Hand-over note: bolted metal construction kit, crawler excavator, scale 1:25

I visited a hobby brand that sells from its own web shop. Its customers are adults and older teenagers who want several long weekends of building and then a model to handle. The brand wants an unpowered crawler excavator of the 30-tonne class. It expects 10,000 kits a year.

What they ask for:
- At least 1,000 pieces.
- In a digging pose it fits a shelf space 460 mm long, 150 mm deep and 180 mm high.
- Built mass no more than 2 kg.
- The tracks roll, the upper body turns full circle, and boom, stick and bucket are posed by hand. The bucket lip reaches at least 300 mm from the turning axis.
- The arm stays where it is left, with 20 g in the bucket. Sagging arms are their most common complaint, so the owner must be able to reset every joint later without taking the model apart.
- Household hand tools only. The buyer glues and solders nothing.
- No edge that cuts a finger.

It goes out by parcel, and every broken or bent piece means a return. No rigid piece may be longer than 200 mm, so that everything fits the brand's present trays. The packed kit has to survive normal parcel handling. After that it lives indoors on a table or shelf.

It is a premium gift. Finish and fit come first, but with this many pieces the cost of each one still counts.

Our side is the usual set-up for a metal toy maker: moulding machines, a toolroom, presses, wire and tube benders, plating and painting, and packing benches. Regular suppliers cover castings, turned parts, rubber, fasteners, springs and print.

Nothing outside the kit has to fit it.

# The design

**What the brief turns into**

At 1:25 a 30-tonne machine has tracks about 200 mm long and an arm that reaches past 300 mm. The hard case is the arm stretched out with 20 g in the bucket. I estimate boom 0.13 kg, stick 0.06 kg, and bucket with load 0.12 kg. About the boom's pin that gives 9.81 × (0.13 × 0.10 + 0.06 × 0.22 + 0.12 × 0.29) = 0.60 N m. The other cases are a finger pushing on the bucket lip (I take 15 N) and the parcel.

**Decisions**

1. **One grid, one thread, one sheet.** Screw holes in the sheet are 4.2 mm squares or slots for M4, mostly on a 10 mm pitch. M4 suits a PH2 driver and 7 mm spanners. All sheet is 0.8 mm DC01, the same thickness as an M4 washer, so a washer fills in for a missing layer anywhere. Sheet of 1 mm would add a quarter to every sheet piece and eat into the 2 kg.

2. **Corners that take two nuts.** A bracket has a hole 5 mm from its heel in one leg and a slot in the other, with the screw at 7 mm. With both at 5 mm, one nut would come to 1.5 mm from the heel while the other stands 2.8 mm off it, and they would clash. At 7 mm the nut's corner stays 2.96 mm away.

3. **The boom is a truss of strips.** A one-piece side plate is stiffer and quicker to build. But foot pin to stick pin is 204 mm, so with its ends it would be about 214 mm long, over the tray limit. Strips of 2 to 12 holes, lapped into triangles, keep the longest boom piece at 119.8 mm and help the piece count. Every node lies whole pitches from its neighbours, so standard strips fit.

4. **Holding the boom: spring plus brake.** A brake alone, with a margin of 1.7 over 0.60 N m, would need 1.62 N m to raise the arm. I estimate that 1.09 N m tips the model. So a tension spring from the housing roof takes part of the weight: (47.2 − 30.6) mm × 0.56 N/mm + 2.4 N = 11.7 N, on a 19.7 mm lever, is 0.23 N m. That leaves 0.37 N m for the brake.

5. **Brakes that keep their force.** A lock nut on a plain steel stack loses its grip as soon as the paint wears. Each arm brake therefore has disc springs under its nut or bolt head and two nylon washers as rubbing faces. With friction 0.25 and a mean radius of 3.46 mm:
   - boom: 370 N × 0.25 × 2 × 3.46 mm = 0.64 N m, against 0.37
   - stick: 170 N gives 0.29 N m, against 0.14
   - bucket: 70 N gives 0.12 N m, against 0.04

6. **Steel stops, dummy cylinders.** The cylinders are ABS and must never end a movement. Boom and stick land on nuts; the bucket's ear lands on the stick or on two screw heads. At the stick's two ends its piston still has about 0.4 and 0.5 mm left.

7. **Turning on a wide rim.** A bolt through two plates with 9 mm washers would lift at about 50 N × 4.5 mm = 0.22 N m, and the arm brings 0.63 N m about the turning axis. Two moulded discs, 50 mm across, press on each other only at their rims. The same 50 N (40 N from the brake, 10 N of weight) at 24.2 mm keeps them closed up to 1.2 N m. The discs are acetal on ABS. A 12 mm hole in the centre plate lets a socket reach the lock nut from below.

8. **Tracks: shoes on a belt.** Hinged links would need some 70 pivots, each set free but not loose. A flat rubber band, 36 by 1.5 mm, carries 34 three-hole shoes a side. A six-hole joiner closes it on the outside, so the running face has no step. The nuts inside the belt straddle the 11 mm wheels and guide it. The front axle moves 3 mm forward in a slot, which brings the belt's stretch to about 2 %.

9. **Upper body.** The deck is 130 by 90 mm: three slotted plates between girders. The housing covers its rear 70 mm. Tail and cab front are rolled to a 20 mm radius. The control levers are long screws that also hold the cab down.

10. **Bucket.** Five curved strips make a 50 mm bucket. A flanged plate under them carries the ear's load out to both cheeks.

There are no motors, cables or hoses.

**How the pieces are made**

- Plain strips: pierced and cropped from 9.8 mm coil, all eight lengths in one tool.
- Plates, gussets, links: pierced and blanked.
- Girders, brackets, channels: progressive dies, inside bend radius 0.5 mm.
- Tail wall, cab front, bucket shell: blanked flat, then rolled.
- Sheet pieces are tumbled, or polished if they are long, then zinc plated, painted or both. This takes off the burrs.
- Wheels, rollers and upper slew disc: moulded acetal. Spacers: PA6-GF30, because screws clamp through them. Cylinders, seat, exhaust and slew ring: ABS.
- Rails and mirror arm: bent 1.5 mm wire. Belt: die-cut rubber. Boom spring: close wound from 0.7 mm spring wire.
- Caps and pistons are glued here, so the cylinders ship finished.
- Bought: M4 screws in ten lengths, two hexagon bolts, nuts, lock nuts, square nuts, washers and disc springs.

**Order of building, and setting the joints later**

1. Bolt the track frames to the centre plate; add cross members, belts, pedestal and slew ring.
2. Build the deck with the slew disc and its bolt below, then walls and tail.
3. Fit the rear top while the housing is open, then slide in the front top. Where only a fingertip reaches, a square nut is kept from turning by its neighbour.
4. Add the boom foot and the arm, and hook in the spring.
5. Add step, rails and side box, then the cab. Its roof goes on last, so that a driver reaches the floor screws.
6. Set the upper body on the ring and adjust the brakes. From first touch the lock nuts turn about 3/8 (boom), 1/3 (stick), 1/4 (bucket) and 1/7 (slew).

The boom's pivot is a hexagon bolt, because the cab blocks a screwdriver there; two spanners are to set it from above.

**Check against the brief**

- Scale 1:25, 30-tonne class: met, tracks 205 mm over the shoe screws.
- 10,000 a year: not shown; the processes suit it, tool output, such as 680,000 track shoes a year, still to be worked out and tested.
- 1,000 pieces: met, about 1,250.
- Shelf space: met, 417 × 130 × 159 mm, mirrors and screw heads included.
- 2 kg: specified at 1.5 kg; the pieces add up to about 1.7 kg. Under the limit either way, to be weighed.
- Reach 300 mm: met, 10 + 198 + 74 + 66 = 348 mm with stick and bucket at their outer stops.
- Full turn: met, the deck's lowest girder passes 3.7 mm over the track's screw heads.
- Rolling tracks: free wheels are drawn; drag to be tested.
- Hand posing: not shown at the boom, 1.01 N m against an estimated 1.09 that tips the model.
- Holds its pose with 20 g: margin about 1.7 at the boom and more at stick and bucket, by calculation; friction to be tested.
- Joints reset without dismantling: not shown at the boom, where the cab's screw heads leave a spanner 3.5 mm. Check household spanners, or move those screws.
- Finger push: the boom's stops must be worked out for 15 N × 0.338 m = 5.1 N m.
- Rigid piece under 200 mm: met, the track frame strip is longest at 172.8 mm.
- Hand tools, no glue: met, with PH2 driver, 7 mm spanners and socket, and pliers to pinch one rail's eyes.
- No cutting edges; parcel handling: to be tested.
- Cost: not costed.
- Indoor life: hexagon nuts, lock nuts, washers and hexagon bolts must be ordered zinc plated; the other steel is plated, painted or phosphated. Building time: to be tried.

Weak spots still open:
- Raising the outstretched boom takes about 0.37 + 0.64 = 1.01 N m, close to tipping. The owner should tuck the arm in and steady the body. A stronger spring or more ballast must widen the gap.
- Wearing through the paint may cost a brake a fifth to a third of its force; then the nut needs another touch.
- With the boom fully down, the spring pulls 16 N and its hooks are highly stressed, at an estimated 1,440 MPa. The wire grade must be named and its limit checked before release.
- The stick folds 97°, but at display height the bucket meets a track at about 85°.
- The bucket's cheeks leave gaps of a few millimetres along the shell. The brand has yet to be asked about these and the fold; otherwise the cheeks need shaped plates.

design.py (build123d, millimetres) builds the pieces and their assembly, and ends with product, the parts list, where each made piece names the folder of its shop programs. Part 1 of 2:

FILE: design.py
"""Crawler excavator, 1:25, built from a bolted metal construction kit."""
import math
from collections import defaultdict
from contextlib import contextmanager

from build123d import *


# ---------------------------------------------------------------- the kit's system
PITCH = 10
T = 0.8  # every steel piece
GAP = 0.2  # between neighbours on the grid
WIDTH = PITCH - GAP
EDGE = WIDTH / 2
HOLE, HOLE_R = 4.2, 0.5  # square hole for M4
CORNER_R = 2.5
BEND_R = 0.5
HOLE_AT = 5  # from a bracket's heel to its hole
SLOT_AT = 7  # and to the screw in its slot, where the two nuts clear each other
SLOT_END, SLOT_LEG = 7.5, 12
LONG_HOLE_AT = 1.5 * PITCH - T
SPLAY, BOW_R = 20, 20  # the wings of tail wall and cab front

THREAD, THREAD_PITCH = 4, 0.7
HEAD_D, HEAD_H = 6.4, 2.2
CROWN_D, TIP = 4.2, 0.4  # the flat on the head, and the chamfer at the thread's end
RECESS_MOUTH, RECESS_FLOOR, RECESS_DEPTH = (3.9, 1, 1.8), (2.3, 0.8, 1.5), 1.6  # ISO 4757 H2: across the wings, one wing, the core
SCREW_LENGTHS = (5, 6, 8, 10, 16, 18, 20, 22, 25, 32)
NUT_AF, NUT_H = 7, 2  # ISO 4035 M4
NUT_CORNER = NUT_AF / math.sqrt(3)
SQUARE_NUT_H = 2.2  # DIN 562 M4
LOCK_HEX, LOCK_H, LOCK_D = 3.2, 5, 6.6  # ISO 10511 M4
PAST_NUT, PAST_LOCK = 0.6, 2 * THREAD_PITCH + 0.4  # a screw's end stands so far out; at a lock nut, two pitches and the paint
HEX_HEAD, FOOT_BOLT, KING_BOLT = 2.8, 28, 20  # ISO 4017 M4, at the boom's foot and in the slew bearing
DISC_D, DISC_BORE = 8, 4.2  # DIN 2093
DISCS = {"Disc spring A": (0.4, 0.2), "Disc spring B": (0.3, 0.25)}  # thickness and cone height
# Each brake is a pack of disc springs: which, how many are nested, and how far each is pressed flat
BOOM_BRAKE = ("Disc spring A", 2, 0.13)  # 370 N
STICK_BRAKE = ("Disc spring A", 1, 0.12)  # 170 N
BUCKET_BRAKE = ("Disc spring B", 1, 0.09)  # 70 N
SLEW_BRAKE = ("Disc spring B", 1, 0.05)  # 40 N
WASHER_D, BORE = 9, 4.3  # ISO 7089 M4, one layer thick
SPACER_D, SHORT_SPACER, LONG_SPACER = 7, 3, 10
RUNNING = 0.3  # play of a moulded bore
DRAFT, WALL, ROOT_R = 1, 1.5, 0.4
PLAY = 0.1  # beside an eye that swings free

# ---------------------------------------------------------------- undercarriage
BELT_W, BELT_T = 36, 1.5
SHOES = 34  # and the joiner
WHEELBASE = 160
WHEEL_D, WHEEL_W = 36, 11
WHEEL_HOLES, WHEEL_HOLE_D = 6, 5
ROLLER_D, ROLLER_WALL = WHEEL_D - 2 * PITCH, 1.2
HUB_W = LONG_SPACER - 2 * GAP
SEAM_X = 48  # the belt's ends butt here, under the joiner
STRETCH = 0.6  # the belt is drawn at its free length, so far into each wheel
TAKE_UP, LET_OFF = 3, 1  # the front axle's travel in its slot
ROLLERS = [(x, -PITCH) for x in (-40, -20, 0, 20, 40)] + [(x, PITCH) for x in (-20, 20)]
FRAME_TIE_X, CENTRE_TIE_X = 50, 30
CENTRE_W = 80
TRACK_Y = CENTRE_W / 2 + 2 * T + LONG_SPACER / 2
AXLE_Z = HEAD_H + T + BELT_T + WHEEL_D / 2
PEDESTAL_H = 20
SLEW_D, SLEW_H, SLEW_FLOOR, SLEW_SCREW_R = 50, 5, 2.2, 2 * PITCH
SLEW_BOSS_D, SLEW_PILOT, SLEW_POCKET_AF, SLEW_POCKET = 13, 1.5, NUT_AF + GAP, 3.8
SOCKET_HOLE = 12  # under the king bolt, for a 7 mm socket
SLEW_GAP = 0.4  # between the bosses, so that the king bolt presses the rims together
SLEW_Z = AXLE_Z + HOLE_AT + PEDESTAL_H + 2 * T + SLEW_H  # the thrust face

# ---------------------------------------------------------------- upper body
DECK_Z = SLEW_Z + SLEW_H + 3 * T
DECK_X0, DECK_X1, SIDE_Y = -35, 95, 45
SLOT_Y, PLATE_SLOT = SIDE_Y - SLOT_AT, 3  # the slots at the ends of deck and top plates
HOUSING_X0, GIRDER_X = 25, 55
TOP_Z = DECK_Z + 4 * PITCH  # under the top plates
TAIL_FLAT, TAIL_ROWS = 16, (0, 2)  # rows of its brackets
COVER_X, COVER_Y = 65, -10
HATCH_AT = (30, -30)
EXHAUST_X, EXHAUST_D, EXHAUST_H = 70, 12.6, 6.5
AERIAL_AT, AERIAL_H = (90, 10), 15
STAND_OFF = T + NUT_H  # a washer and a nut
STEP_X, STEP_Y = -20, SIDE_Y + STAND_OFF
BOX_X = 10
CAB_X, CAB_Y, CAB_W = -15, -27, 3 * PITCH + 2 * SLOT_AT
PILLARS = [CAB_X + k * 3 * PITCH for k in (-1, 0, 1)]
CAB_FRONT_FLAT = 4
PEDAL_X, NOSE, NOSE_W = -50, 4, 20
LEVER_X, LEVER_H = -30, LONG_SPACER + 2 * SHORT_SPACER
LEVER_YS = (-PITCH, -SLOT_Y)
CAB_SCREW, CAB_GRIP = (PITCH, -SLOT_Y), 3 * T  # behind the seat
SEAT_X = CAB_X + PITCH
SEAT_L, SEAT_W, SEAT_AHEAD = 32, 27, 21
SEAT_H, SEAT_WALL, SEAT_LIP, SEAT_WING, SEAT_R = 30, 2, 5, 7, 5
WIRE_D, WIRE_R = 1.5, 4
EYE_R = (HOLE + WIRE_D) / 2
RAIL_X0, RAIL_X1, RAIL_Y = STEP_X - PITCH, BOX_X + PITCH, STEP_Y + T + WIRE_D / 2  # the handrail's two screws
RAIL_NOSE_X, RAIL_KNEE_X = -46, -8
RAIL_TOP, RAIL_NOSE_TOP, KNEE_RAIL_Z = DECK_Z + 56, DECK_Z + 39, DECK_Z + 32
MIRROR_X, MIRROR_Y, MIRROR_Z = -57, 56, DECK_Z + 38

# ---------------------------------------------------------------- arm
ARM_Y, ARM_GAP = 13, LONG_SPACER
FOOT_X, FOOT_SCREW_Y = -20, 10  # the boom foot's middle hole on the deck
BOOM_PIN, RAM_PIN = (10, 15), (-8, 7)  # from there
STOP_PIN = (2.7, 7.5)  # a nut inside each cheek ends the boom's swing both ways
BOOM_RISE, STICK_FALL = 31, 55
GUSSET_BASE, GUSSET_SIDE, GUSSET_TAIL = 3 * PITCH, 2 * PITCH, 7.5
HEEL, STICK_L, ROCKER_AT, CHORD_AT = 30, 80, 60, 50  # from the stick's pin
LINK_L, LINK_W, LINK_R = 25, 6, 3
BUCKET_STRIPS, SHELL_HOLES = 5, 9
BUCKET_FLAT, BUCKET_R, BUCKET_WRAP = 24, 20, 125
EAR_PIN, EAR_LINK = (23, 8), (13, 19)  # from the middle of the ear's foot
EAR_TONGUE = 22  # its end meets the stick when the bucket is curled
FILLER_AT = 250  # the direction of the strip that closes the cheek's crescent
BARREL_D, BARREL_BORE = 7, 5.2
BARREL_BASE, BARREL_FLOOR = 8, 9
CORE_D, BORE_END, DRILL_POINT = 4, 10.7, 118
LONG_BARREL, SHORT_BARREL = 68, 46  # eye to mouth
COLLAR_AT, COLLAR_D, COLLAR_W = 13.5, 7.6, 2.5
CAP_D, CAP_L, CAP_END = 9.2, 9.5, 1.5
PANEL, PANEL_END = 0.2, 4  # the long flat on a barrel's top and underside, and how far it stays from collar and cap
ROD_D, EYE_D, EYE_W = 3.8, 8, 4
SPIGOT_D, PISTON_L = 3, 3
GLUE, SLIDING = 0.1, 0.2  # play on the diameter
BOOM_ROD, STICK_ROD, BUCKET_ROD = 46, 60.7, 38  # eye to shoulder
SPRING_D, SPRING_WIRE, SPRING_COILS, SPRING_FREE = 6.1, 0.7, 28, 30.6  # 0.56 N/mm
SPRING_HOLE = (30, 10)  # in the front top plate

UP, DOWN = Vector(0, 0, 1), Vector(0, 0, -1)
BACK, FRONT = Vector(1, 0, 0), Vector(-1, 0, 0)
RIGHT, LEFT = Vector(0, 1, 0), Vector(0, -1, 0)
SIDES = ((RIGHT, "right"), (LEFT, "left"))
ON_BASE = (Align.CENTER, Align.CENTER, Align.MIN)


def row(k):
    """Height of the k-th row of wall holes above the deck."""
    return DECK_Z + HOLE_AT + k * PITCH


def layer(k):
    """From the arm's middle plane to the inner face of its k-th layer of strips."""
    return ARM_GAP / 2 + k * T


def grid(count, middle=0):
    return [middle + (k - (count - 1) / 2) * PITCH for k in range(count)]


def polar(angle):
    """A direction in the arm's plane, from +x toward +z."""
    return Vector(math.cos(math.radians(angle)), 0, math.sin(math.radians(angle)))


def toward(a, b, length):
    return a + (b - a).normalized() * length


def bearing(pin, point):
    """The direction from a pin to a point, in the degrees of polar."""
    return math.degrees(math.atan2(point.Z - pin.Z, point.X - pin.X)) % 360


def graze(pin, point, radius=0):
    """Degrees between that direction and a strip on the pin whose edge touches the point, or a round of that radius about it."""
    return math.degrees(math.asin((EDGE + radius) / (point - pin).length))


def apex(a, from_a, b, from_b, normal=RIGHT):
    """Where two strips from a and b meet."""
    base, along = (b - a).length, (b - a).normalized()
    run = (from_a**2 - from_b**2 + base**2) / (2 * base)
    return a + along * run + normal.cross(along) * math.sqrt(from_a**2 - run**2)


# The boom is a truss of strips, so every node follows from whole pitches.
FOOT, RAM_FOOT, BOOM_STOP = (Vector(FOOT_X + x, ARM_Y, DECK_Z + z) for x, z in (BOOM_PIN, RAM_PIN, STOP_PIN))
BOOM_LOWEST = bearing(FOOT, BOOM_STOP) - graze(FOOT, BOOM_STOP, NUT_AF / 2)  # the lower chord lies on a flat of the stop nut
KNEE = FOOT + polar(180 - BOOM_RISE) * 8 * PITCH
GUSSET_END, POST_FOOT = toward(FOOT, KNEE, GUSSET_BASE), toward(FOOT, KNEE, 4 * PITCH)
SPRING_PIN = apex(FOOT, GUSSET_SIDE, GUSSET_END, GUSSET_SIDE)
SHOULDER = apex(SPRING_PIN, 4 * PITCH, POST_FOOT, 3 * PITCH)
CROWN = apex(SHOULDER, 4 * PITCH, KNEE, 2 * PITCH)
NECK = apex(CROWN, 11 * PITCH, KNEE, 11 * PITCH)
BOOM_LAP, MAST_FOOT, BOOM_TIE, FISH_END, STICK_PIN = (toward(KNEE, NECK, k * PITCH) for k in (2, 3, 5, 6, 13))
STIFFENER = [toward(SHOULDER, CROWN, k * PITCH) for k in (2, 3)]
CHORD_SCREW = toward(CROWN, NECK, 6 * PITCH)
MAST = apex(CROWN, 3 * PITCH, MAST_FOOT, 3 * PITCH)
HEEL_PIN, CHORD_FOOT, ROCKER_PIN, BUCKET_PIN = (STICK_PIN - polar(STICK_FALL) * s for s in (-HEEL, CHORD_AT, ROCKER_AT, STICK_L))
BUCKET_STOP = toward(BUCKET_PIN, STICK_PIN, PITCH)
HEEL_TOP = apex(HEEL_PIN, 2 * PITCH, STICK_PIN, 3 * PITCH)
BROW = apex(HEEL_TOP, 2 * PITCH, CHORD_FOOT, 6 * PITCH)
EAR = BUCKET_PIN - Vector(EAR_PIN[0], 0, EAR_PIN[1])
LINK_PIN = EAR + Vector(EAR_LINK[0], 0, EAR_LINK[1])
KNUCKLE = apex(ROCKER_PIN, LINK_L, LINK_PIN, LINK_L)
RAM_Y = layer(4) + RUNNING + EYE_W / 2  # the boom cylinders, to each side of the arm
SPRING_HOOK = Vector(SPRING_HOLE[0] - (HOLE - SPRING_WIRE) / 2, SPRING_HOLE[1], TOP_Z + T / 2)  # its wire lies in the hole
SPRING_EYE = toward(SPRING_PIN, SPRING_HOOK, -(THREAD + SPRING_WIRE) / 2)  # and round the boom's cross screw


# Middle lines of the formed pieces, as runs of (length, degrees turned).
def arc(radius, turn):
    return radius * math.radians(abs(turn)), turn


def winged(holes, middle):
    bow = arc(BOW_R + T / 2, SPLAY)
    wing = (holes * PITCH - GAP - middle) / 2 - bow[0]
    return [(wing, 0), bow, (middle, 0), bow, (wing, 0)]


def run_length(runs):
    return sum(length for length, _ in runs)


def station(runs, s, thickness=T):
    """The frame at s along a middle line: y runs on, z points to the hollow side."""
    frame = Pos(0, 0, thickness / 2)
    for length, turn in runs:
        done = min(s, length)
        if turn:
            centre = Pos(0, 0, length / math.radians(turn))
            frame = frame * centre * Rot(turn * done / length, 0, 0) * centre.inverse()
        else:
            frame = frame * Pos(0, done, 0)
        s -= done
    return frame


TAIL_LINE, CAB_FRONT_LINE = winged(9, TAIL_FLAT), winged(4, CAB_FRONT_FLAT)
SHELL_BOW = arc(BUCKET_R - T / 2, BUCKET_WRAP)
SHELL_LINE = [(EDGE + BUCKET_FLAT, 0), SHELL_BOW, (SHELL_HOLES * PITCH - GAP - EDGE - BUCKET_FLAT - SHELL_BOW[0], 0)]
WRAP = arc((WHEEL_D + BELT_T) / 2, 180)
BELT_RUN = WHEELBASE - 2 * STRETCH
BELT_LINE = [((BELT_RUN - GAP) / 2 - SEAM_X, 0), WRAP, (BELT_RUN, 0), WRAP, ((BELT_RUN - GAP) / 2 + SEAM_X, 0)]
SHOE_PITCH = (run_length(BELT_LINE) - 2 * EDGE) / (SHOES + 1)
BELT_HOLES = [EDGE + k * SHOE_PITCH for k in range(SHOES + 2)]  # the first and the last row take the joiner


# ================================================================ flat pieces
def square_hole():
    with BuildSketch() as hole:
        RectangleRounded(HOLE, HOLE, HOLE_R)
    return hole.sketch


def blanked(blank):
    with BuildPart() as piece:
        extrude(blank, T, dir=UP)
    return piece.part


def strip(holes):
    """Round-ended strip along x; its first hole is the origin."""
    span = (holes - 1) * PITCH
    with BuildSketch() as blank:
        with Locations((span / 2, 0)):
            SlotCenterToCenter(span, WIDTH)
            with GridLocations(PITCH, PITCH, holes, 1):
                add(square_hole(), mode=Mode.SUBTRACT)
    return blanked(blank.sketch)


def plate(columns, rows):
    with BuildSketch() as blank:
        RectangleRounded(columns * PITCH - GAP, rows * PITCH - GAP, CORNER_R)
        with GridLocations(PITCH, PITCH, columns, rows):
            add(square_hole(), mode=Mode.SUBTRACT)
    return blanked(blank.sketch)


def slotted_plate(columns):
    """Spans the body: five rows of holes, and a row of slots at each end."""
    with BuildSketch() as blank:
        RectangleRounded(columns * PITCH - GAP, 2 * SIDE_Y - GAP, CORNER_R)
        with GridLocations(PITCH, PITCH, columns, 5):
            add(square_hole(), mode=Mode.SUBTRACT)
        with GridLocations(PITCH, 2 * SLOT_Y - PLATE_SLOT, columns, 2):
            SlotCenterToCenter(PLATE_SLOT, HOLE, rotation=90, mode=Mode.SUBTRACT)
    return blanked(blank.sketch)


def make_strip_2(): return strip(2)
def make_strip_3(): return strip(3)
def make_strip_4(): return strip(4)
def make_strip_5(): return strip(5)
def make_strip_6(): return strip(6)
def make_strip_7(): return strip(7)
def make_strip_9(): return strip(9)
def make_strip_12(): return strip(12)
def make_plate_2x2(): return plate(2, 2)
def make_plate_3x2(): return plate(3, 2)
def make_plate_3x3(): return plate(3, 3)
def make_plate_3x4(): return plate(3, 4)
def make_plate_4x4(): return plate(4, 4)
def make_plate_5x5(): return plate(5, 5)
def make_plate_7x3(): return plate(7, 3)
def make_plate_7x5(): return plate(7, 5)
def make_plate_11x3(): return plate(11, 3)
def make_slotted_plate_2(): return slotted_plate(2)
def make_slotted_plate_4(): return slotted_plate(4)
def make_slotted_plate_5(): return slotted_plate(5)


def make_track_frame_strip():
    """Spans the wheelbase. The front axle is clamped in a slot, where it tensions the belt."""
    with BuildSketch() as blank:
        with Locations(((WHEELBASE - TAKE_UP) / 2, 0)):
            SlotCenterToCenter(WHEELBASE + TAKE_UP, WIDTH)
        with Locations(((LET_OFF - TAKE_UP) / 2, 0)):
            SlotCenterToCenter(LET_OFF + TAKE_UP, HOLE, mode=Mode.SUBTRACT)
        with Locations(((WHEELBASE + PITCH) / 2, 0)), GridLocations(PITCH, PITCH, WHEELBASE // PITCH, 1):
            add(square_hole(), mode=Mode.SUBTRACT)
    return blanked(blank.sketch)


def make_link():
    """Waisted, so that it passes the heads of the bucket's stop screws."""
    eyes = Locations((0, 0), (LINK_L, 0))
    with BuildSketch() as blank:
        Rectangle(LINK_L, LINK_W, align=(Align.MIN, Align.CENTER))
        with eyes:
            Circle(EDGE)
        fillet([corner for corner in blank.vertices() if abs(corner.Y) > GAP], LINK_R)
        with eyes:
            add(square_hole(), mode=Mode.SUBTRACT)
    return blanked(blank.sketch)


def make_gusset():
    """Its first hole is the boom's pin. The tail behind it meets the stop nut when the boom is raised."""
    top = (GUSSET_BASE / 2, math.sqrt(GUSSET_SIDE**2 - GUSSET_BASE**2 / 4))
    with BuildSketch() as blank:
        Polygon((-GUSSET_TAIL, 0), (GUSSET_BASE, 0), top, align=None)
        offset(amount=EDGE)
        with Locations(*[(x, 0) for x in grid(4, GUSSET_BASE / 2)], top):
            add(square_hole(), mode=Mode.SUBTRACT)
    return blanked(blank.sketch)


def make_roof_rail():
    """Cranked strip: three pitches level, then three more while it falls by one."""
    level, fall = Vector(3 * PITCH, 0), Vector(3 * PITCH, PITCH)
    slope = math.degrees(math.atan2(fall.Y, fall.X))
    with BuildSketch() as blank:
        with Locations(level / 2):
            SlotCenterToCenter(level.length, WIDTH)
        with Locations(level + fall / 2):
            SlotCenterToCenter(fall.length, WIDTH, rotation=slope)
        with Locations(*[level * k / 3 for k in range(4)]):
            add(square_hole(), mode=Mode.SUBTRACT)
        with Locations(*[level + fall * k / 3 for k in (1, 2, 3)]):
            add(square_hole(), rotation=slope, mode=Mode.SUBTRACT)
    return blanked(blank.sketch)


# ================================================================ bent pieces
def setback(bend=90):
    """From the heel of a bend to where the flat begins."""
    return (BEND_R + T) * math.tan(math.radians(bend / 2))


def leg(columns, length, hole=None, bend=90):
    """One leg of a bent piece, y from the heel: with a row of holes, or else of slots."""
    with BuildSketch() as blank:
        if columns == 1:
            SlotOverall(2 * length, WIDTH, rotation=90)
        else:
            RectangleRounded(columns * PITCH - GAP, 2 * length, CORNER_R)
        split(bisect_by=Plane((0, setback(bend), 0), z_dir=RIGHT))
        with Locations(*[(x, hole or (HOLE_AT + SLOT_END) / 2) for x in grid(columns)]):
            if hole:
                add(square_hole(), mode=Mode.SUBTRACT)
            else:
                SlotCenterToCenter(SLOT_END - HOLE_AT, HOLE, rotation=90, mode=Mode.SUBTRACT)
    return blank.sketch


def flange(blank, columns, heel=0, bend=90):
    """A leg folded up about the line y = heel, with its bend."""
    inward = Vector(0, polar(bend).Z, polar(bend).X)
    root = heel + setback(bend)
    with BuildPart() as folded:
        with BuildSketch(Plane((0, root, T / 2), x_dir=BACK, z_dir=LEFT)):
            Rectangle(columns * PITCH - GAP, T)
        revolve(axis=Axis((0, root, T + BEND_R), FRONT), revolution_arc=bend)
        extrude(Plane((0, heel, 0), x_dir=FRONT, z_dir=inward) * blank, T, dir=inward)
    return folded.part


def angle(columns, foot=None, upright=None, bend=90):
    """Bracket or girder with its heel on the x axis: a slotted foot along y, an upright with holes."""
    with BuildPart() as piece:
        extrude(foot or leg(columns, SLOT_LEG, bend=bend), T, dir=UP)
        add(flange(upright or leg(columns, HOLE_AT + EDGE, HOLE_AT, bend), columns, bend=bend))
    return piece.part


def web(columns, width, rows, aside=0):
    with BuildSketch() as blank:
        Rectangle(columns * PITCH - GAP, width - 2 * setback())
        with Locations((0, aside)), GridLocations(PITCH, PITCH, columns, rows):
            add(square_hole(), mode=Mode.SUBTRACT)
    return blank.sketch


def channel(columns, width, floor, side=None):
    """A floor on z = 0 with a flange folded up at each side."""
    wall = flange(side or leg(columns, HOLE_AT + EDGE, HOLE_AT), columns, heel=-width / 2)
    with BuildPart() as piece:
        extrude(floor, T, dir=UP)
        add(wall)
        mirror(wall, Plane.XZ)
    return piece.part


def clevis(columns, width, floor, pins, stops=()):
    """A channel whose cheeks are drawn round two pins. Pins and stop screws are given as (x, height)."""
    reach = (columns - 1) * PITCH / 2
    rear, front, *others = [(-x, z) for x, z in (*pins, *stops)]
    with BuildSketch() as cheek:
        Polygon((reach, 0), (reach, setback()), front, rear, (-reach, SLOT_AT), (-reach, 0), align=None)
        offset(amount=EDGE)
        split(bisect_by=Plane((0, setback(), 0), z_dir=RIGHT))
        with Locations(rear, front, *others):
            add(square_hole(), mode=Mode.SUBTRACT)
    return channel(columns, width, floor, cheek.sketch)


def make_bracket(): return angle(1)
def make_obtuse_bracket(): return angle(1, bend=90 - SPLAY)
def make_long_bracket(): return angle(1, leg(1, LONG_HOLE_AT + EDGE, LONG_HOLE_AT), leg(1, SLOT_AT + HOLE_AT - setback(), SLOT_AT))
def make_girder_2(): return angle(2)
def make_girder_4(): return angle(4)
def make_girder_6(): return angle(6)
def make_girder_7(): return angle(7)
def make_girder_12(): return angle(12)
def make_pedestal_channel(): return channel(5, PEDESTAL_H, web(5, PEDESTAL_H, 2))
def make_seat_bridge(): return channel(1, CAB_W, web(1, CAB_W, 4))
def make_boom_foot(): return clevis(3, 2 * layer(4), web(3, 2 * layer(4), 1, FOOT_SCREW_Y - ARM_Y), (BOOM_PIN, RAM_PIN), [STOP_PIN])


def make_centre_plate():
    with BuildSketch() as floor:
        add(web(7, CENTRE_W, 7))
        Circle(SOCKET_HOLE / 2, mode=Mode.SUBTRACT)
    return channel(7, CENTRE_W, floor.sketch)


def make_bucket_ear():
    """Its floor runs on as a tongue, which takes a third screw and stops the curl."""
    width = 2 * layer(3)
    with BuildSketch() as floor:
        with Locations((-(2 * PITCH - GAP) / 2, 0)):
            Rectangle(EAR_TONGUE + (2 * PITCH - GAP) / 2, width - 2 * setback(), align=(Align.MIN, Align.CENTER))
        with Locations((PITCH / 2, 0)), GridLocations(PITCH, PITCH, 3, 1):
            add(square_hole(), mode=Mode.SUBTRACT)
    return clevis(2, width, floor.sketch, (EAR_PIN, EAR_LINK))


def make_bucket_back():
    """A flanged plate under the shell's flat, which carries the ear's load out to both cheeks."""
    width = BUCKET_STRIPS * PITCH
    return channel(3, width, web(3, width, BUCKET_STRIPS), leg(3, SLOT_LEG))


def make_bucket_bridge():
    width = BUCKET_STRIPS * PITCH
    return channel(1, width, web(1, width, BUCKET_STRIPS), leg(1, SLOT_AT + EDGE, SLOT_AT))


def make_cab_floor():
    """Its floor holes lie on the deck's grid, half a pitch from those of its flanges; a nose carries the pedal."""
    length = 7 * PITCH - GAP
    with BuildSketch() as floor:
        Rectangle(length, CAB_W - 2 * setback())
        with Locations((-length / 2, 0)):
            RectangleRounded(2 * NOSE, NOSE_W, CORNER_R)
        with Locations((PEDAL_X - CAB_X, PITCH / 2), *[(x, y - CAB_Y) for x in grid(6) for y in (-PITCH, -2 * PITCH, -SLOT_Y)]):
            add(square_hole(), mode=Mode.SUBTRACT)
        with Locations((-CAB_X, -SLEW_SCREW_R - CAB_Y)):
            Circle(WASHER_D / 2, mode=Mode.SUBTRACT)  # clears a nut of the slew disc
    return channel(7, CAB_W, floor.sketch)


# ================================================================ formed pieces
def band(runs, thickness):
    """The section of a sheet along a middle line, in the YZ plane."""
    def spot(s, side):
        point = (station(runs, s, thickness) * Pos(0, 0, side * thickness / 2)).position
        return point.Y, point.Z

    with BuildSketch(Plane.YZ) as section:
        with BuildLine():
            s = 0
            for length, turn in runs:
                for side in (-1, 1):
                    if turn:
                        ThreePointArc(spot(s, side), spot(s + length / 2, side), spot(s + length, side))
                    else:
                        Line(spot(s, side), spot(s + length, side))
                s += length
            for end in (0, s):
                Line(spot(end, -1), spot(end, 1))
        make_face()
    return section.sketch


def formed(runs, columns, holes, corner):
    """A plate or strip formed along a middle line."""
    length, width = run_length(runs), columns * PITCH - GAP
    corners = [(station(runs, s) * Pos(x * width / 2, 0, 0)).position for s in (0, length) for x in (-1, 1)]
    with BuildPart() as piece:
        extrude(band(runs, T), width / 2, both=True)
        fillet([e for e in piece.edges() if any((e.center() - c).length < 0.01 for c in corners)], corner)
        with BuildSketch(*[station(runs, s) for s in grid(holes, length / 2)]):
            with GridLocations(PITCH, PITCH, columns, 1):
                add(square_hole())
        extrude(amount=T, both=True, mode=Mode.SUBTRACT)
    return piece.part


TAIL_WALL, CAB_FRONT, SHELL_STRIP = (TAIL_LINE, 5, 9, CORNER_R), (CAB_FRONT_LINE, 3, 4, CORNER_R), (SHELL_LINE, 1, SHELL_HOLES, EDGE - GAP)


def make_tail_wall(): return formed(*TAIL_WALL)
def make_cab_front(): return formed(*CAB_FRONT)
def make_shell_strip(): return formed(*SHELL_STRIP)


def make_track_belt():
    """A flat band of rubber, as it lies round the wheels; its two ends butt."""
    with BuildPart() as piece:
        extrude(band(BELT_LINE, BELT_T), BELT_W / 2, both=True)
        with BuildSketch(*[station(BELT_LINE, s, BELT_T) for s in BELT_HOLES]):
            with GridLocations(2 * PITCH, PITCH, 2, 1):
                Circle(HOLE / 2)
        extrude(amount=BELT_T * 0.75, both=True, mode=Mode.SUBTRACT)
    return piece.part


# ================================================================ wire pieces
def eye(centre, leaves, side, radius=EYE_R):
    """An open eye, a quarter turn and then a half, from the wire's end to where it runs on along leaves: (corner, radius) pairs."""
    return [(centre + (leaves * a + side * b) * radius, radius) for a, b in ((1.2, 0.2), (1.2, -1), (-1, -1), (-1, 1))]


HANDRAIL = [*eye(Vector(RAIL_X1, 0, row(2)), UP, BACK),
            *[(Vector(x, 0, z), WIRE_R) for x, z in ((RAIL_X1 + EYE_R, RAIL_TOP), (RAIL_KNEE_X, RAIL_TOP), (RAIL_NOSE_X, RAIL_NOSE_TOP), (RAIL_NOSE_X, row(1) + EYE_R))],
            *eye(Vector(RAIL_X0, 0, row(1)), FRONT, UP)[::-1]]
KNEE_RAIL = [*eye(Vector(RAIL_X1 + EYE_R, 0, 0), FRONT, LEFT, WIRE_D), *eye(Vector(RAIL_NOSE_X, 0, 0), BACK, LEFT, WIRE_D)[::-1]]
MIRROR_ARM = [*eye(Vector(RAIL_X0, 0, row(0)), FRONT, DOWN),
              *[(Vector(MIRROR_X, 0, z - EYE_R), WIRE_R) for z in (row(0), MIRROR_Z)],
              *eye(Vector(MIRROR_X, MIRROR_Y - RAIL_Y, MIRROR_Z), LEFT, DOWN)[::-1]]


def bent_wire(corners):
    points = [point for point, _ in corners]
    with BuildPart() as piece:
        with BuildLine():
            start = points[0]
            for before, (corner, radius), after in zip(points, corners[1:], points[2:]):
                back = radius * math.tan(math.radians((corner - before).get_angle(after - corner) / 2))
                enters, leaves = toward(corner, before, back), toward(corner, after, back)
                if (enters - start).length > 0.001:
                    Line(start, enters)
                TangentArc(enters, leaves, tangent=corner - before)
                start = leaves
            Line(start, points[-1])
        with BuildSketch(Plane(points[0], z_dir=points[1] - points[0])):
            Circle(WIRE_D / 2)
        sweep()
    return piece.part


def make_handrail(): return bent_wire(HANDRAIL)
def make_knee_rail(): return bent_wire(KNEE_RAIL)
def make_mirror_arm(): return bent_wire(MIRROR_ARM)


def make_boom_spring():
    return ring(SPRING_D, SPRING_D - 2 * SPRING_WIRE, (SPRING_HOOK - SPRING_EYE).length)


# ================================================================ moulded pieces
def ring(outside, bore, height):
    with BuildPart() as piece:
        with BuildSketch():
            Circle(outside / 2)
            Circle(bore / 2, mode=Mode.SUBTRACT)
        extrude(amount=height)
    return piece.part


def lean(height, draft=DRAFT):
    return height * math.tan(math.radians(draft))


def turned(*outline):
    """A body of revolution about z, from its (radius, z) outline."""
    with BuildPart() as piece:
        with BuildSketch(Plane.XZ):
            Polygon(*outline, align=None)
        revolve(axis=Axis.Z)
    return piece.part


def roots(piece, z):
    """The circles round the z axis at that height, where walls and bosses rise from a floor."""
    circles = piece.edges().filter_by(GeomType.CIRCLE).filter_by_position(Axis.Z, z - 0.01, z + 0.01)
    return [edge for edge in circles if (edge.arc_center - UP * z).length < 0.01 and edge.radius > BORE / 2 + 0.1]


def sleeve(outside, bore, height, edge=0.2):
    """Drafted both ways from its middle, with a lead-in at each end."""
    r, R, half = bore / 2, outside / 2, height / 2
    slope = lean(half, DRAFT / 2)
    upper = [(R - slope, half - edge), (R - slope - edge, half), (r + slope, half)]
    return turned((R, half), *[(x, half + z) for x, z in upper], (r, half), *[(x, half - z) for x, z in upper[::-1]])


def make_short_spacer(): return sleeve(SPACER_D, BORE, SHORT_SPACER)
def make_long_spacer(): return sleeve(SPACER_D, BORE, LONG_SPACER)
def make_piston(): return ring(BARREL_BORE - SLIDING, SPIGOT_D + GLUE, PISTON_L)


def wheel(diameter, width, wall):
    """Hub, web and rim, drafted both ways from the middle."""
    bore, rim, hub, face = (SPACER_D + RUNNING) / 2, diameter / 2, HUB_W / 2, width / 2
    slope, web_face = lean(face), wall * 0.6
    upper = [(rim - slope, face - 0.3), (rim - slope - 0.3, face), (rim - slope - wall, face), (rim - 2 * slope - wall, web_face),
             (bore + wall + slope, web_face), (bore + wall, hub), (bore + slope / 2, hub)]
    with BuildPart() as piece:
        add(turned((rim, 0), *upper, (bore, 0), *[(r, -z) for r, z in upper[::-1]]))
        fillet(roots(piece, web_face) + roots(piece, -web_face), ROOT_R)
    return piece.part


def make_roller(): return wheel(ROLLER_D, HUB_W, ROLLER_WALL)


def make_end_wheel():
    with BuildPart() as piece:
        add(wheel(WHEEL_D, WHEEL_W, WALL))
        with PolarLocations((WHEEL_D + SPACER_D) / 4, WHEEL_HOLES):
            Hole(WHEEL_HOLE_D / 2)
    return piece.part


def slew_dish():
    """Floor on z = 0, the thrust rim above it, and holes on the kit's grid."""
    rim, slope = SLEW_D / 2, lean(SLEW_H)
    with BuildPart() as dish:
        add(turned((BORE / 2, 0), (rim, 0), (rim - slope, SLEW_H), (rim - WALL + slope, SLEW_H), (rim - WALL, SLEW_FLOOR), (BORE / 2, SLEW_FLOOR)))
        with PolarLocations(SLEW_SCREW_R, 4):
            Hole(BORE / 2)
        with GridLocations(2 * PITCH, 2 * PITCH, 2, 2):
            Hole(BORE / 2)
    return dish.part


def make_slew_disc():
    """Turns with the deck. Its boss pilots in the ring, and a hexagon pocket keys the head of the king bolt."""
    boss, top = SLEW_BOSS_D / 2, SLEW_H + SLEW_PILOT
    with BuildPart() as piece:
        add(slew_dish())
        add(turned((BORE / 2, 0), (boss + lean(top), 0), (boss, top - 0.3), (boss - 0.3, top), (BORE / 2, top)))
        fillet(roots(piece, SLEW_FLOOR), ROOT_R)
        with BuildSketch():
            RegularPolygon(SLEW_POCKET_AF / 2 + lean(SLEW_POCKET), 6, major_radius=False)
        extrude(amount=SLEW_POCKET, taper=DRAFT, mode=Mode.SUBTRACT)
    return piece.part


def make_slew_ring():
    socket, top, seat = (SLEW_BOSS_D + RUNNING) / 2, SLEW_H - GAP, SLEW_H - SLEW_PILOT - SLEW_GAP
    slope = lean(top)
    with BuildPart() as piece:
        add(slew_dish())
        add(turned((socket - slope, 0), (socket + WALL + slope, 0), (socket + WALL, top), (socket, top)))
        add(turned((BORE / 2, 0), (BORE / 2 + WALL + slope, 0), (BORE / 2 + WALL, seat), (BORE / 2, seat)))
        fillet(roots(piece, SLEW_FLOOR), ROOT_R)
    return piece.part


def make_exhaust():
    """A solid dome, since its screw clamps through it."""
    R, r = EXHAUST_D / 2, BORE / 2
    top, eaves = HEAD_D / 2 + 0.3, EXHAUST_H / 3
    with BuildPart() as piece:
        with BuildSketch(Plane.XZ):
            with BuildLine():
                Polyline((top, EXHAUST_H), (r, EXHAUST_H), (r + lean(EXHAUST_H), 0), (R, 0), (R - lean(eaves), eaves))
                TangentArc((R - lean(eaves), eaves), (top, EXHAUST_H), tangent=(-lean(1), 1))
            make_face()
        revolve(axis=Axis.Z)
    return piece.part


def make_seat():
    """A scoop with a back, two wings and a front lip; its screws stand on the y axis."""
    middle, back = SEAT_L / 2 - SEAT_AHEAD, SEAT_L - SEAT_AHEAD
    with BuildPart() as piece:
        with BuildSketch(), Locations((middle, 0)):
            RectangleRounded(SEAT_L, SEAT_W, SEAT_R)
        extrude(amount=SEAT_H, taper=DRAFT)
        with BuildSketch(Plane.XY.offset(SEAT_WALL)), Locations((middle, 0)):
            RectangleRounded(SEAT_L - 2 * SEAT_WALL, SEAT_W - 2 * SEAT_WALL, SEAT_R - SEAT_WALL)
        extrude(amount=SEAT_H, taper=-DRAFT, mode=Mode.SUBTRACT)
        fillet(piece.edges().filter_by_position(Axis.Z, SEAT_WALL - 0.01, SEAT_WALL + 0.01), SEAT_WALL / 2)
        with BuildSketch(Plane.XZ) as cut:
            Polygon((-SEAT_L, SEAT_LIP), (back - 1.5 * SEAT_WING, SEAT_LIP), (back - SEAT_WING, SEAT_H + 1), (-SEAT_L, SEAT_H + 1), align=None)
            fillet(cut.vertices().group_by(Axis.Y)[0].sort_by(Axis.X)[-1], SEAT_R)
        extrude(amount=SEAT_W, both=True, mode=Mode.SUBTRACT)
        with GridLocations(PITCH, PITCH, 1, 2):
            Hole(BORE / 2)
    return piece.part


def cylinder_eye(neck, width):
    """The flat eye of a barrel or rod, with its neck along x."""
    with BuildPart() as piece:
        with BuildSketch():
            Circle(EYE_D / 2)
            Rectangle(neck, width, align=(Align.MIN, Align.CENTER))
        extrude(amount=EYE_W / 2, both=True)
    return piece.part


def barrel(length):
    """Cored with draft, then drilled straight for the piston."""
    with BuildPart() as piece:
        add(cylinder_eye(BARREL_BASE, BARREL_BORE))
        with BuildSketch(Plane.YZ.offset(BARREL_BASE)):
            Circle(BARREL_D / 2)
        extrude(amount=length - BARREL_BASE)
        with BuildSketch(Plane.YZ.offset(COLLAR_AT)):
            Circle(COLLAR_D / 2)
        extrude(amount=COLLAR_W / 2, both=True)
        first, last = COLLAR_AT + COLLAR_W / 2 + PANEL_END, length + CAP_END - CAP_L - PANEL_END
        with BuildSketch(), Locations(*[((first + last) / 2, side * (BARREL_D - PANEL)) for side in (1, -1)]):
            SlotOverall(last - first + BARREL_D / 2, BARREL_D)
        extrude(amount=BARREL_D, both=True, mode=Mode.SUBTRACT)
        with BuildSketch():
            point = (BARREL_BORE - CORE_D) / 2 / math.tan(math.radians(DRILL_POINT / 2))
            Polygon((BARREL_FLOOR, 0), (length, 0), (length, BARREL_BORE / 2), (BORE_END, BARREL_BORE / 2), (BORE_END - point, CORE_D / 2), (BARREL_FLOOR, CORE_D / 2), align=None)
        revolve(axis=Axis.X, mode=Mode.SUBTRACT)
        Hole(BORE / 2)
    return piece.part


def rod(shoulder):
    """The piston is glued against the shoulder. It only guides: steel stops end every joint short of the cylinder's stroke."""
    with BuildPart() as piece:
        add(cylinder_eye(EYE_D / 2 + 0.5, EYE_W + 0.6))
        with BuildSketch(Plane.YZ.offset(EYE_D / 2 + 0.5)):
            Circle(ROD_D / 2)
        extrude(amount=shoulder - EYE_D / 2 - 0.5)
        with BuildSketch(Plane.YZ.offset(shoulder)):
            Circle(SPIGOT_D / 2)
        extrude(amount=PISTON_L)
        chamfer(piece.edges().sort_by(Axis.X)[-1], 0.2)
        Hole(BORE / 2)
    return piece.part


def make_long_barrel(): return barrel(LONG_BARREL)
def make_short_barrel(): return barrel(SHORT_BARREL)
def make_boom_rod(): return rod(BOOM_ROD)
def make_stick_rod(): return rod(STICK_ROD)
def make_bucket_rod(): return rod(BUCKET_ROD)


def make_cylinder_cap():
    socket, slope, hole = (BARREL_D + GLUE) / 2, lean(CAP_L, DRAFT / 2), (ROD_D + RUNNING) / 2
    return turned((hole, 0), (CAP_D / 2 - slope - 0.3, 0), (CAP_D / 2 - slope, 0.3), (CAP_D / 2, CAP_L), (socket + slope, CAP_L), (socket, CAP_END), (hole, CAP_END))


# ================================================================ bought pieces
def cross(span, wing, core):
    """A section of the cross recess."""
    root = core / math.sqrt(2) - wing / 2
    corners = ((root, -wing / 2), (span / 2, -wing / 2), (span / 2, wing / 2), (root, wing / 2))
    with BuildSketch() as section:
        Polygon(*[(x * a - y * b, y * a + x * b) for x, y in ((1, 0), (0, 1), (-1, 0), (0, -1)) for a, b in corners], align=None)
    return section.sketch


def pan_screw(length):
    """M4 machine screw with a small pan head, for a PH2 driver."""
    dome = [(CROWN_D / 2, HEAD_H), (HEAD_D / 2 - 0.35, HEAD_H - 0.35), (HEAD_D / 2, HEAD_H / 2)]
    with BuildPart() as piece:
        with BuildSketch(Plane.XZ):
            with BuildLine():
                Polyline(dome[0], (0, HEAD_H), (0, -length), (THREAD / 2 - TIP, -length), (THREAD / 2, TIP - length), (THREAD / 2, 0), (HEAD_D / 2, 0), dome[-1])
                ThreePointArc(*dome)
            make_face()
        revolve(axis=Axis.Z)
        loft([Pos(0, 0, HEAD_H) * cross(*RECESS_MOUTH), Pos(0, 0, HEAD_H - RECESS_DEPTH) * cross(*RECESS_FLOOR)], ruled=True, mode=Mode.SUBTRACT)
    return piece.part


def make_screw_5(): return pan_screw(5)
def make_screw_6(): return pan_screw(6)
def make_screw_8(): return pan_screw(8)
def make_screw_10(): return pan_screw(10)
def make_screw_16(): return pan_screw(16)
def make_screw_18(): return pan_screw(18)
def make_screw_20(): return pan_screw(20)
def make_screw_22(): return pan_screw(22)
def make_screw_25(): return pan_screw(25)
def make_screw_32(): return pan_screw(32)


def hexagon(height):
    flats, bevel = NUT_AF / 2, 0.43
    with BuildPart() as piece:
        with BuildSketch():
            RegularPolygon(flats, 6, major_radius=False)
        extrude(amount=height)
        add(turned((THREAD / 2, 0), (flats, 0), (flats + 0.6, bevel), (flats + 0.6, height - bevel), (flats, height), (THREAD / 2, height)), mode=Mode.INTERSECT)
    return piece.part


def make_nut(): return hexagon(NUT_H)
def make_washer(): return ring(WASHER_D, BORE, T)


def make_square_nut():
    with BuildPart() as piece:
        Box(NUT_AF, NUT_AF, SQUARE_NUT_H, align=ON_BASE)
        Hole(THREAD / 2)
    return piece.part


def hexagon_bolt(length):
    with BuildPart() as piece:
        add(hexagon(HEX_HEAD))
        add(turned((0, HEX_HEAD), (0, -length), (THREAD / 2 - TIP, -length), (THREAD / 2, TIP - length), (THREAD / 2, HEX_HEAD)))
    return piece.part


def disc_spring(thickness, cone):
    """Unloaded, with its rim on z = 0."""
    return turned((DISC_D / 2, 0), (DISC_D / 2, thickness), (DISC_BORE / 2, cone + thickness), (DISC_BORE / 2, cone))


def make_hexagon_bolt(): return hexagon_bolt(FOOT_BOLT)
def make_king_bolt(): return hexagon_bolt(KING_BOLT)
def make_disc_spring_a(): return disc_spring(*DISCS["Disc spring A"])
def make_disc_spring_b(): return disc_spring(*DISCS["Disc spring B"])


def make_lock_nut():
    with BuildPart() as piece:
        add(hexagon(LOCK_HEX))
        add(turned((THREAD / 2, LOCK_HEX), (LOCK_D / 2, LOCK_HEX), (LOCK_D / 2, LOCK_H - 0.5), (LOCK_D / 2 - 0.5, LOCK_H), (THREAD / 2, LOCK_H)))
    return piece.part


# ================================================================ putting it together
CLEAR, LIFT = 60, 8  # a piece comes from so far away; a nut runs so far along its screw


def frame(origin, z, x=None):
    """A place with its z axis given; x lies fore and aft unless it is given too."""
    return Location(Plane(origin, x_dir=x or (RIGHT if abs(z.X) > 0.99 else RIGHT.cross(z) if abs(z.Y) < 0.01 else UP.cross(z)), z_dir=z))


def heeled(heel, foot, upright):
    """The place of a bracket or girder: its slotted foot points one way, its upright another."""
    return frame(heel, upright, foot.cross(upright))


def axes(place):
    plane = Plane(place)
    return plane.origin, plane.x_dir, plane.y_dir, plane.z_dir


def brake_height(disc, nested, pressed):
    thickness, cone = DISCS[disc]
    return 2 * (nested * thickness + cone - pressed) + T


class Kit:
    """Every copy: where it stands, which body carries it, and the step that puts it in."""

    def __init__(self):
        self.places, self.bodies, self.steps, self.joins = defaultdict(list), defaultdict(list), [], []
        self.body = "undercarriage"

    def step(self, name, way):
        """way: the direction that it comes from, several straight moves, or how it is laid in place."""
        if isinstance(way, str):
            self.steps.append({"put": [name], "in_place": way})
        elif isinstance(way, list):
            self.steps.append({"put": [name], "path": way})
        else:
            self.steps.append({"put": [name], "from": way, "travel": CLEAR})

    def latest(self, piece):
        return f"{piece}-{len(self.places[piece])}"

    def put(self, piece, place, way, body=None):
        self.places[piece].append(place)
        name = self.latest(piece)
        self.bodies[body or self.body].append(name)
        self.step(name, way)
        return name

    @contextmanager
    def group(self, name, way, body=None):
        """What is built aside first, and then brought in as one."""
        steps, carrier = self.steps, self.body
        self.steps, self.body = [], body or carrier
        yield
        steps.append({"group": name, "steps": self.steps})
        self.steps, self.body = steps, carrier
        self.step("@" + name, way)

    def screw(self, at, along, grip, nut="Nut", body=None):
        """The shortest screw that comes right through its nut; its head bears at at."""
        least = grip + (LOCK_H + PAST_LOCK if nut == "Lock nut" else NUT_H + PAST_NUT)
        length = next(n for n in SCREW_LENGTHS if n >= least - 0.001)
        return self.put(f"Screw M4x{length}", frame(at, -along), -along, body)

    def bolt(self, at, along, grip, reach=None, slid=None, corners=None, nut="Nut", washer=False, body=None):
        """A screw and its nut. reach: the open side that the nut comes from; slid: the nut is slid into a corner first."""
        seat = frame(at + along * (grip + washer * T), along, corners)
        if slid:
            self.put(nut, seat, slid, body)
        screw = self.screw(at, along, grip + washer * T, nut, body)
        if washer:
            self.pack("Washer", at + along * grip, along, reach and [along * LIFT, reach * CLEAR], body)
        if not slid:
            self.put(nut, seat, [along * LIFT, reach * CLEAR] if reach else along, body)
        return screw

    def blind_bolt(self, at, along, slid, grip=2 * T):
        """Where only a fingertip reaches: a square nut, which the bracket's other leg or the next nut keeps from turning."""
        self.bolt(at, along, grip, slid=slid, nut="Square nut")

    def pack(self, piece, at, along, way=None, body=None, corners=None):
        """A washer, spacer or nut that lies from at along its screw."""
        return self.put(piece, frame(at, along, corners), way or along, body)

    def brake(self, at, along, disc, nested, pressed, body=None):
        """Two sets of disc springs, crown to crown, and a washer. They are drawn unloaded, into what they press on."""
        thickness, _ = DISCS[disc]
        rims = brake_height(disc, nested, pressed) - T
        for k in range(nested):
            self.pack(disc, at + along * (k * thickness - pressed / 2), along, body=body)
        for k in reversed(range(nested)):
            self.pack(disc, at + along * (rims - k * thickness + pressed / 2), -along, along, body)
        self.pack("Washer", at + along * rims, along, body=body)
        return at + along * (rims + T)

    def copies(self, piece, shape):
        return [place * shape for place in self.places[piece]]


kit = Kit()


def build_track_frame(side, name):
    """Two frame sides on spacers, with wheels and rollers between them."""
    out, inward = RIGHT * side, LEFT * side
    half = LONG_SPACER / 2

    def at(x, z=0, offset=0):
        return Vector(x, side * (TRACK_Y + offset), AXLE_Z + z)

    kit.put("Track frame strip", frame(at(-WHEELBASE / 2, 0, half + T), out, BACK), out)
    kit.put("Track frame plate", frame(at(0, 0, half), out, BACK), inward)
    for x in (-FRAME_TIE_X, -CENTRE_TIE_X, CENTRE_TIE_X, FRAME_TIE_X):
        kit.pack("Long spacer", at(x, 0, half), inward)
    for k, (x, z) in enumerate(ROLLERS, 1):
        kit.pack("Long spacer", at(x, z, half), inward)
        kit.put("Roller", frame(at(x, z), inward), inward, f"{name} roller {k}")
        AXLES[f"{name} roller {k}"] = at(x, z)
    for end, x in (("front wheel", -WHEELBASE / 2), ("rear wheel", WHEELBASE / 2)):
        kit.pack("Washer", at(x, 0, half + T), inward)
        kit.pack("Long spacer", at(x, 0, half), inward)
        kit.put("End wheel", frame(at(x), inward), inward, f"{name} {end}")
        kit.pack("Washer", at(x, 0, -half), inward)
        AXLES[f"{name} {end}"] = at(x)
    kit.put("Track frame plate", frame(at(0, 0, -half), inward, BACK), inward)
    kit.put("Track frame strip", frame(at(-WHEELBASE / 2, 0, -half - T), inward, BACK), inward)
    for x, z in ROLLERS:
        kit.bolt(at(x, z, half + T), inward, LONG_SPACER + 2 * T)
    for x in (-WHEELBASE / 2, -FRAME_TIE_X, FRAME_TIE_X, WHEELBASE / 2):
        kit.bolt(at(x, 0, half + 2 * T), inward, LONG_SPACER + 4 * T, washer=True)
    for x in (-CENTRE_TIE_X, CENTRE_TIE_X):
        kit.screw(at(x, 0, half + 2 * T), inward, LONG_SPACER + 5 * T)


def build_belt(side):
    """Its two rows of nuts straddle the wheels and guide it. A joiner bridges its ends on the outside, so the running face is level."""
    # The left belt's seam lies on the ground
    belt = frame(Vector(SEAM_X + GAP / 2, TRACK_Y, WHEEL_D / 2 + BELT_T) * side + UP * AXLE_Z, DOWN * side, RIGHT)
    # With the front axle drawn right forward it is stretched by 2 %, about 6 N, and its lower run hangs less than the nuts are high.
    kit.put("Track belt", belt, "wound")
    for s in BELT_HOLES:
        middle, across, onward, hollow = axes(belt * station(BELT_LINE, s, BELT_T))
        face = middle - hollow * (BELT_T / 2 + T)
        if s == BELT_HOLES[0]:
            kit.put("Track joiner", frame(face - onward * PITCH / 2, hollow, across), -hollow)
        elif s != BELT_HOLES[-1]:
            kit.put("Track shoe", frame(face - across * PITCH, hollow, across), -hollow)
        for edge in (across, -across):
            kit.bolt(face + edge * PITCH, hollow, T + BELT_T, slid=[edge * 1.5 * PITCH, -hollow * CLEAR], corners=across)


def build_undercarriage():
    # Centre plate, cross members, pedestal and slew ring
    floor, top = AXLE_Z + HOLE_AT, AXLE_Z + HOLE_AT + PEDESTAL_H
    corners = [(x, side) for side in (1, -1) for x in (-2 * PITCH, 2 * PITCH)]
    kit.put("Centre plate", frame(Vector(0, 0, floor), DOWN), UP)
    for side, name in ((1, "right"), (-1, "left")):
        with kit.group(f"{name} track frame", RIGHT * side):
            build_track_frame(side, name)
        for end in (FRONT, BACK):
            kit.pack("Nut", end * CENTRE_TIE_X + Vector(0, side * (CENTRE_W / 2 - T), AXLE_Z), LEFT * side, [LEFT * side * LIFT, DOWN * CLEAR])
    for end in (FRONT, BACK):
        kit.put("Cross member", heeled(end * (CENTRE_TIE_X + HOLE_AT) + UP * (floor - T), DOWN, -end), DOWN)
        for y in (-2 * PITCH, 2 * PITCH):
            kit.bolt(end * CENTRE_TIE_X + Vector(0, y, floor), DOWN, 2 * T, corners=RIGHT)
    for side in (1, -1):
        build_belt(side)
    for side in (1, -1):
        kit.put("Pedestal channel", frame(Vector(0, side * (2 * PITCH + HOLE_AT), floor + PEDESTAL_H / 2), LEFT * side), UP)
    for x, side in corners:
        kit.bolt(Vector(x, side * 2 * PITCH, floor - T), UP, 2 * T, reach=BACK * math.copysign(1, x))
    for k in (0, 1):
        kit.put("Slew plate", frame(Vector(0, 0, top + k * T), UP), UP)
    for x, side in corners:
        kit.bolt(Vector(x, side * 2 * PITCH, top + 2 * T), DOWN, 3 * T, reach=BACK * math.copysign(1, x))
    kit.put("Slew ring", frame(Vector(0, 0, top + 2 * T), UP), UP)
    for end in (FRONT, BACK):
        kit.bolt(end * SLEW_SCREW_R + UP * (top + 2 * T + SLEW_FLOOR), DOWN, SLEW_FLOOR + 2 * T, reach=end)


def deck(x, y, above=0):
    return Vector(x, y, DECK_Z + above)

def build_deck():
    """Three plates under two girders and on two doublers, with the slew disc below."""
    # What lies under the deck
    for piece, x in (("Deck plate 4", DECK_X0 + 20), ("Deck plate 4", DECK_X0 + 60), ("Deck plate 5", DECK_X1 - 25)):
        kit.put(piece, frame(deck(x, 0, -T), UP), UP)
    for side, piece, middle, screws in ((1, "Deck girder 12", 25, (-20, 0, 20, 40, 60, 80)), (-1, "Deck girder 6", GIRDER_X, (30, 40, 60, 80))):
        kit.put(piece, heeled(deck(middle, side * SIDE_Y), LEFT * side, UP), UP)
        for x in screws:
            kit.bolt(deck(x, side * SLOT_Y, -T), UP, 2 * T)
    for out, _ in SIDES:
        kit.put("Deck stiffener", heeled(deck(GIRDER_X, 0, -T) + out * (PITCH + HOLE_AT), DOWN, -out), DOWN)
        for x in grid(4, GIRDER_X)[::3]:
            kit.bolt(deck(x, 0, -2 * T) + out * PITCH, UP, 2 * T)
    under = -3 * T - SLEW_FLOOR
    kit.put("Deck doubler", frame(deck(0, 0, -2 * T), UP), DOWN)
    kit.put("Slew plate", frame(deck(0, 0, -3 * T), UP), DOWN)
    kit.bolt(deck(2 * PITCH, 2 * PITCH, -3 * T), UP, 3 * T)
    with kit.group("slew disc", DOWN):
        kit.put("Slew disc", frame(deck(0, 0, -3 * T), DOWN), DOWN)
        kit.pack("King bolt", deck(0, 0, -3 * T - SLEW_POCKET), UP)
    for y in (SLEW_SCREW_R, -SLEW_SCREW_R):
        kit.bolt(deck(0, y, under), UP, -under, corners=RIGHT)


def build_boom_foot():
    """The clevis, with a stop nut inside each cheek. Its rear screw holds the slew disc too."""
    with kit.group("boom foot", UP):
        kit.put("Boom foot", frame(deck(FOOT_X, ARM_Y), UP), UP)
        for out, name in SIDES:
            kit.bolt(BOOM_STOP + out * layer(4), -out, T, slid=UP, corners=polar(BOOM_LOWEST))
            STOPS[f"{name} boom"] = [kit.latest("Nut")]
    kit.bolt(deck(FOOT_X + PITCH, FOOT_SCREW_Y, T), DOWN, 4 * T + SLEW_FLOOR)
    kit.bolt(deck(FOOT_X - PITCH, FOOT_SCREW_Y, T), DOWN, 3 * T, washer=True)


def wall(x, k, side, outside=T):
    return Vector(x, side * (SIDE_Y + outside), row(k))


def fit_wings(piece, runs, place, walls, rows, way):
    """A formed plate with an obtuse bracket at each end of the given rows, to meet the walls at y = walls."""
    kit.put(piece, place, way)
    length = run_length(runs)
    for s, sign in ((EDGE, -1), (length - EDGE, 1)):
        middle, _, onward, hollow = axes(place * station(runs, s))
        outward = onward * sign
        for k in rows:
            hole = Vector(middle.X, middle.Y, row(k)) + hollow * T / 2
            heel = hole + outward * ((walls[outward.Y > 0] - hole.Y) / outward.Y)
            kit.put("Obtuse bracket", heeled(heel, -outward, hollow), hollow)
            kit.bolt(hole - hollow * T, hollow, 2 * T)


def centred(runs, heel_x, half_width, y, z, bulge):
    """The place of a formed plate whose wings' inner faces meet the side walls at heel_x."""
    length = run_length(runs)
    place = frame(Vector(0, y, z), -bulge, UP) * station(runs, length / 2).inverse()
    middle, _, onward, hollow = axes(place * station(runs, length))
    inner = middle + hollow * T / 2
    heel = inner + onward * ((half_width - abs(inner.Y - y)) / abs(onward.Y))
    return Pos(heel_x - heel.X, 0, 0) * place


def tail_strips(z, lap):
    """Three strips that follow the tail; gives the two holes by which they hang."""
    ends = [Vector(DECK_X1 - HOLE_AT, side * SLOT_Y, z) for side in (1, -1)]
    run = math.sqrt((3 * PITCH) ** 2 - (SLOT_Y - PITCH) ** 2)
    laps = [Vector(end.X + run, math.copysign(PITCH, end.Y), z) for end in ends]
    for end, joint in zip(ends, laps):
        kit.put("Yellow strip 4", frame(end, DOWN, joint - end), DOWN)
    kit.put("Yellow strip 3", frame(laps[0] + UP * lap, DOWN, LEFT), UP * math.copysign(1, lap))
    for joint in laps:
        kit.bolt(joint + UP * max(lap, 0), DOWN, 2 * T)
    return ends


def build_walls():
    last = DECK_X1 - HOLE_AT
    for side in (1, -1):
        kit.put("Housing wall", frame(wall((HOUSING_X0 + DECK_X1) / 2, 1, side, 0), RIGHT * side), RIGHT * side)
        for x in (30, 40, 50, 60, 70):
            kit.bolt(wall(x, 0, side), LEFT * side, 2 * T, slid=UP)
    with kit.group("tail floor", DOWN):
        ends = tail_strips(DECK_Z - T, T)
    for end in ends:
        kit.bolt(end + UP * T, DOWN, 2 * T, corners=RIGHT)
    with kit.group("tail", BACK):
        tail = centred(TAIL_LINE, DECK_X1, SIDE_Y, 0, row(1), BACK)
        fit_wings("Tail wall", TAIL_LINE, tail, (-SIDE_Y, SIDE_Y), TAIL_ROWS, BACK)
        # A strip stiffens the middle of the tail
        spine = (tail * station(TAIL_LINE, run_length(TAIL_LINE) / 2)).position + FRONT * T / 2
        kit.put("Plated strip 3", frame(spine + DOWN * PITCH, FRONT, UP), FRONT)
        for z in grid(3):
            kit.bolt(spine + UP * z + BACK * T, FRONT, 2 * T)
    for side in (1, -1):
        for k in TAIL_ROWS:
            kit.blind_bolt(wall(last, k, side), LEFT * side, UP)


def top(x, y, above=T):
    return Vector(x, y, TOP_Z + above)


def build_engine_cover():
    """Five strips on two cross strips and two girders, which stand on long brackets."""
    columns, rows = grid(4, COVER_X), grid(5, COVER_Y)
    roof, skirt = T + SLOT_AT + SLOT_END, T + SLOT_AT

    def stand(x, y, inward):
        """A long bracket; gives the screw of its upright and the screw of its foot."""
        heel = top(x, y) + inward * T
        kit.put("Long bracket", heeled(heel, inward, UP), UP)
        return (top(x, y, skirt), inward), (heel + inward * LONG_HOLE_AT + UP * T, DOWN)

    with kit.group("cover front", UP):
        upright, foot = stand(columns[0] - HOLE_AT, COVER_Y, BACK)
        kit.put("Grey strip 3", frame(upright[0] + LEFT * PITCH, BACK, RIGHT), FRONT)
        kit.bolt(*upright, 2 * T)
    kit.bolt(*foot, 2 * T)
    for name, y, inward, places in (("right", rows[-1] + HOLE_AT, LEFT, columns[1:3]), ("left", rows[0] - HOLE_AT, RIGHT, columns[1:2])):
        with kit.group(f"{name} cover girder", UP):
            stands = [stand(x, y, inward) for x in places]
            kit.put("Cover girder", heeled(top(COVER_X, y, roof), DOWN, inward), -inward)
            for upright, _ in stands:
                kit.bolt(*upright, 2 * T)
        for _, foot in stands:
            kit.bolt(*foot, 2 * T)
    with kit.group("engine cover", UP):
        for x in (columns[0], columns[-1]):
            kit.put("Plated strip 5", frame(top(x, rows[0], roof), UP, RIGHT), UP)
        for y in rows:
            kit.put("Grey strip 4", frame(top(columns[0], y, roof + T), UP), UP)
        for x in (columns[0], columns[-1]):
            for y in rows[1:-1]:
                kit.bolt(top(x, y, roof + 2 * T), DOWN, 2 * T)
    for x, end in ((columns[0], FRONT), (columns[-1], BACK)):
        for y in (rows[0], rows[-1]):
            kit.blind_bolt(top(x, y, roof + 2 * T), DOWN, end, 3 * T)


def wall_bracket(x, side, z=TOP_Z, piece="Bracket"):
    """Hangs under a lid, with its upright against the side wall."""
    kit.put(piece, heeled(Vector(x, side * SIDE_Y, z), LEFT * side, DOWN), DOWN)


def build_rear_top():
    """It goes on while the housing is still open at the front and above."""
    first, last = HOUSING_X0 + 2.5 * PITCH, DECK_X1 - HOLE_AT
    with kit.group("rear top", UP):
        kit.put("Rear top plate", frame(top((first + last) / 2, 0, 0), UP), UP)
        for x, side in ((first, 1), (first, -1), (EXHAUST_X, -1)):
            wall_bracket(x, side)
            kit.bolt(top(x, side * SLOT_Y), DOWN, 2 * T)
        build_engine_cover()
        for side in (1, -1):
            wall_bracket(last - PITCH / 2, side, piece="Corner girder")
        with kit.group("tail top", DOWN):
            ends = tail_strips(TOP_Z - T, -T)
        for end in ends:
            kit.bolt(end + UP * 2 * T, DOWN, 3 * T)
        seat = top(EXHAUST_X, SLOT_Y, T + SHORT_SPACER)
        kit.pack("Short spacer", top(EXHAUST_X, SLOT_Y), UP)
        with kit.group("exhaust", UP):
            kit.put("Yellow strip 2", frame(seat, UP, LEFT), UP)
            kit.put("Exhaust", frame(seat + LEFT * PITCH + UP * T, UP), UP)
            kit.bolt(seat + LEFT * PITCH + UP * (T + EXHAUST_H), DOWN, EXHAUST_H + T)
        kit.bolt(seat + UP * T, DOWN, SHORT_SPACER + 2 * T)
        kit.pack("Nut", top(*AERIAL_AT), UP)
        kit.bolt(top(*AERIAL_AT, T + AERIAL_H), DOWN, AERIAL_H + T, corners=RIGHT)
    for x, side in ((last - PITCH, 1), (last - PITCH, -1), (EXHAUST_X, -1), (first, 1), (first, -1)):
        kit.blind_bolt(wall(x, 3, side), LEFT * side, [DOWN * 1.5 * PITCH, FRONT * 2 * CLEAR])
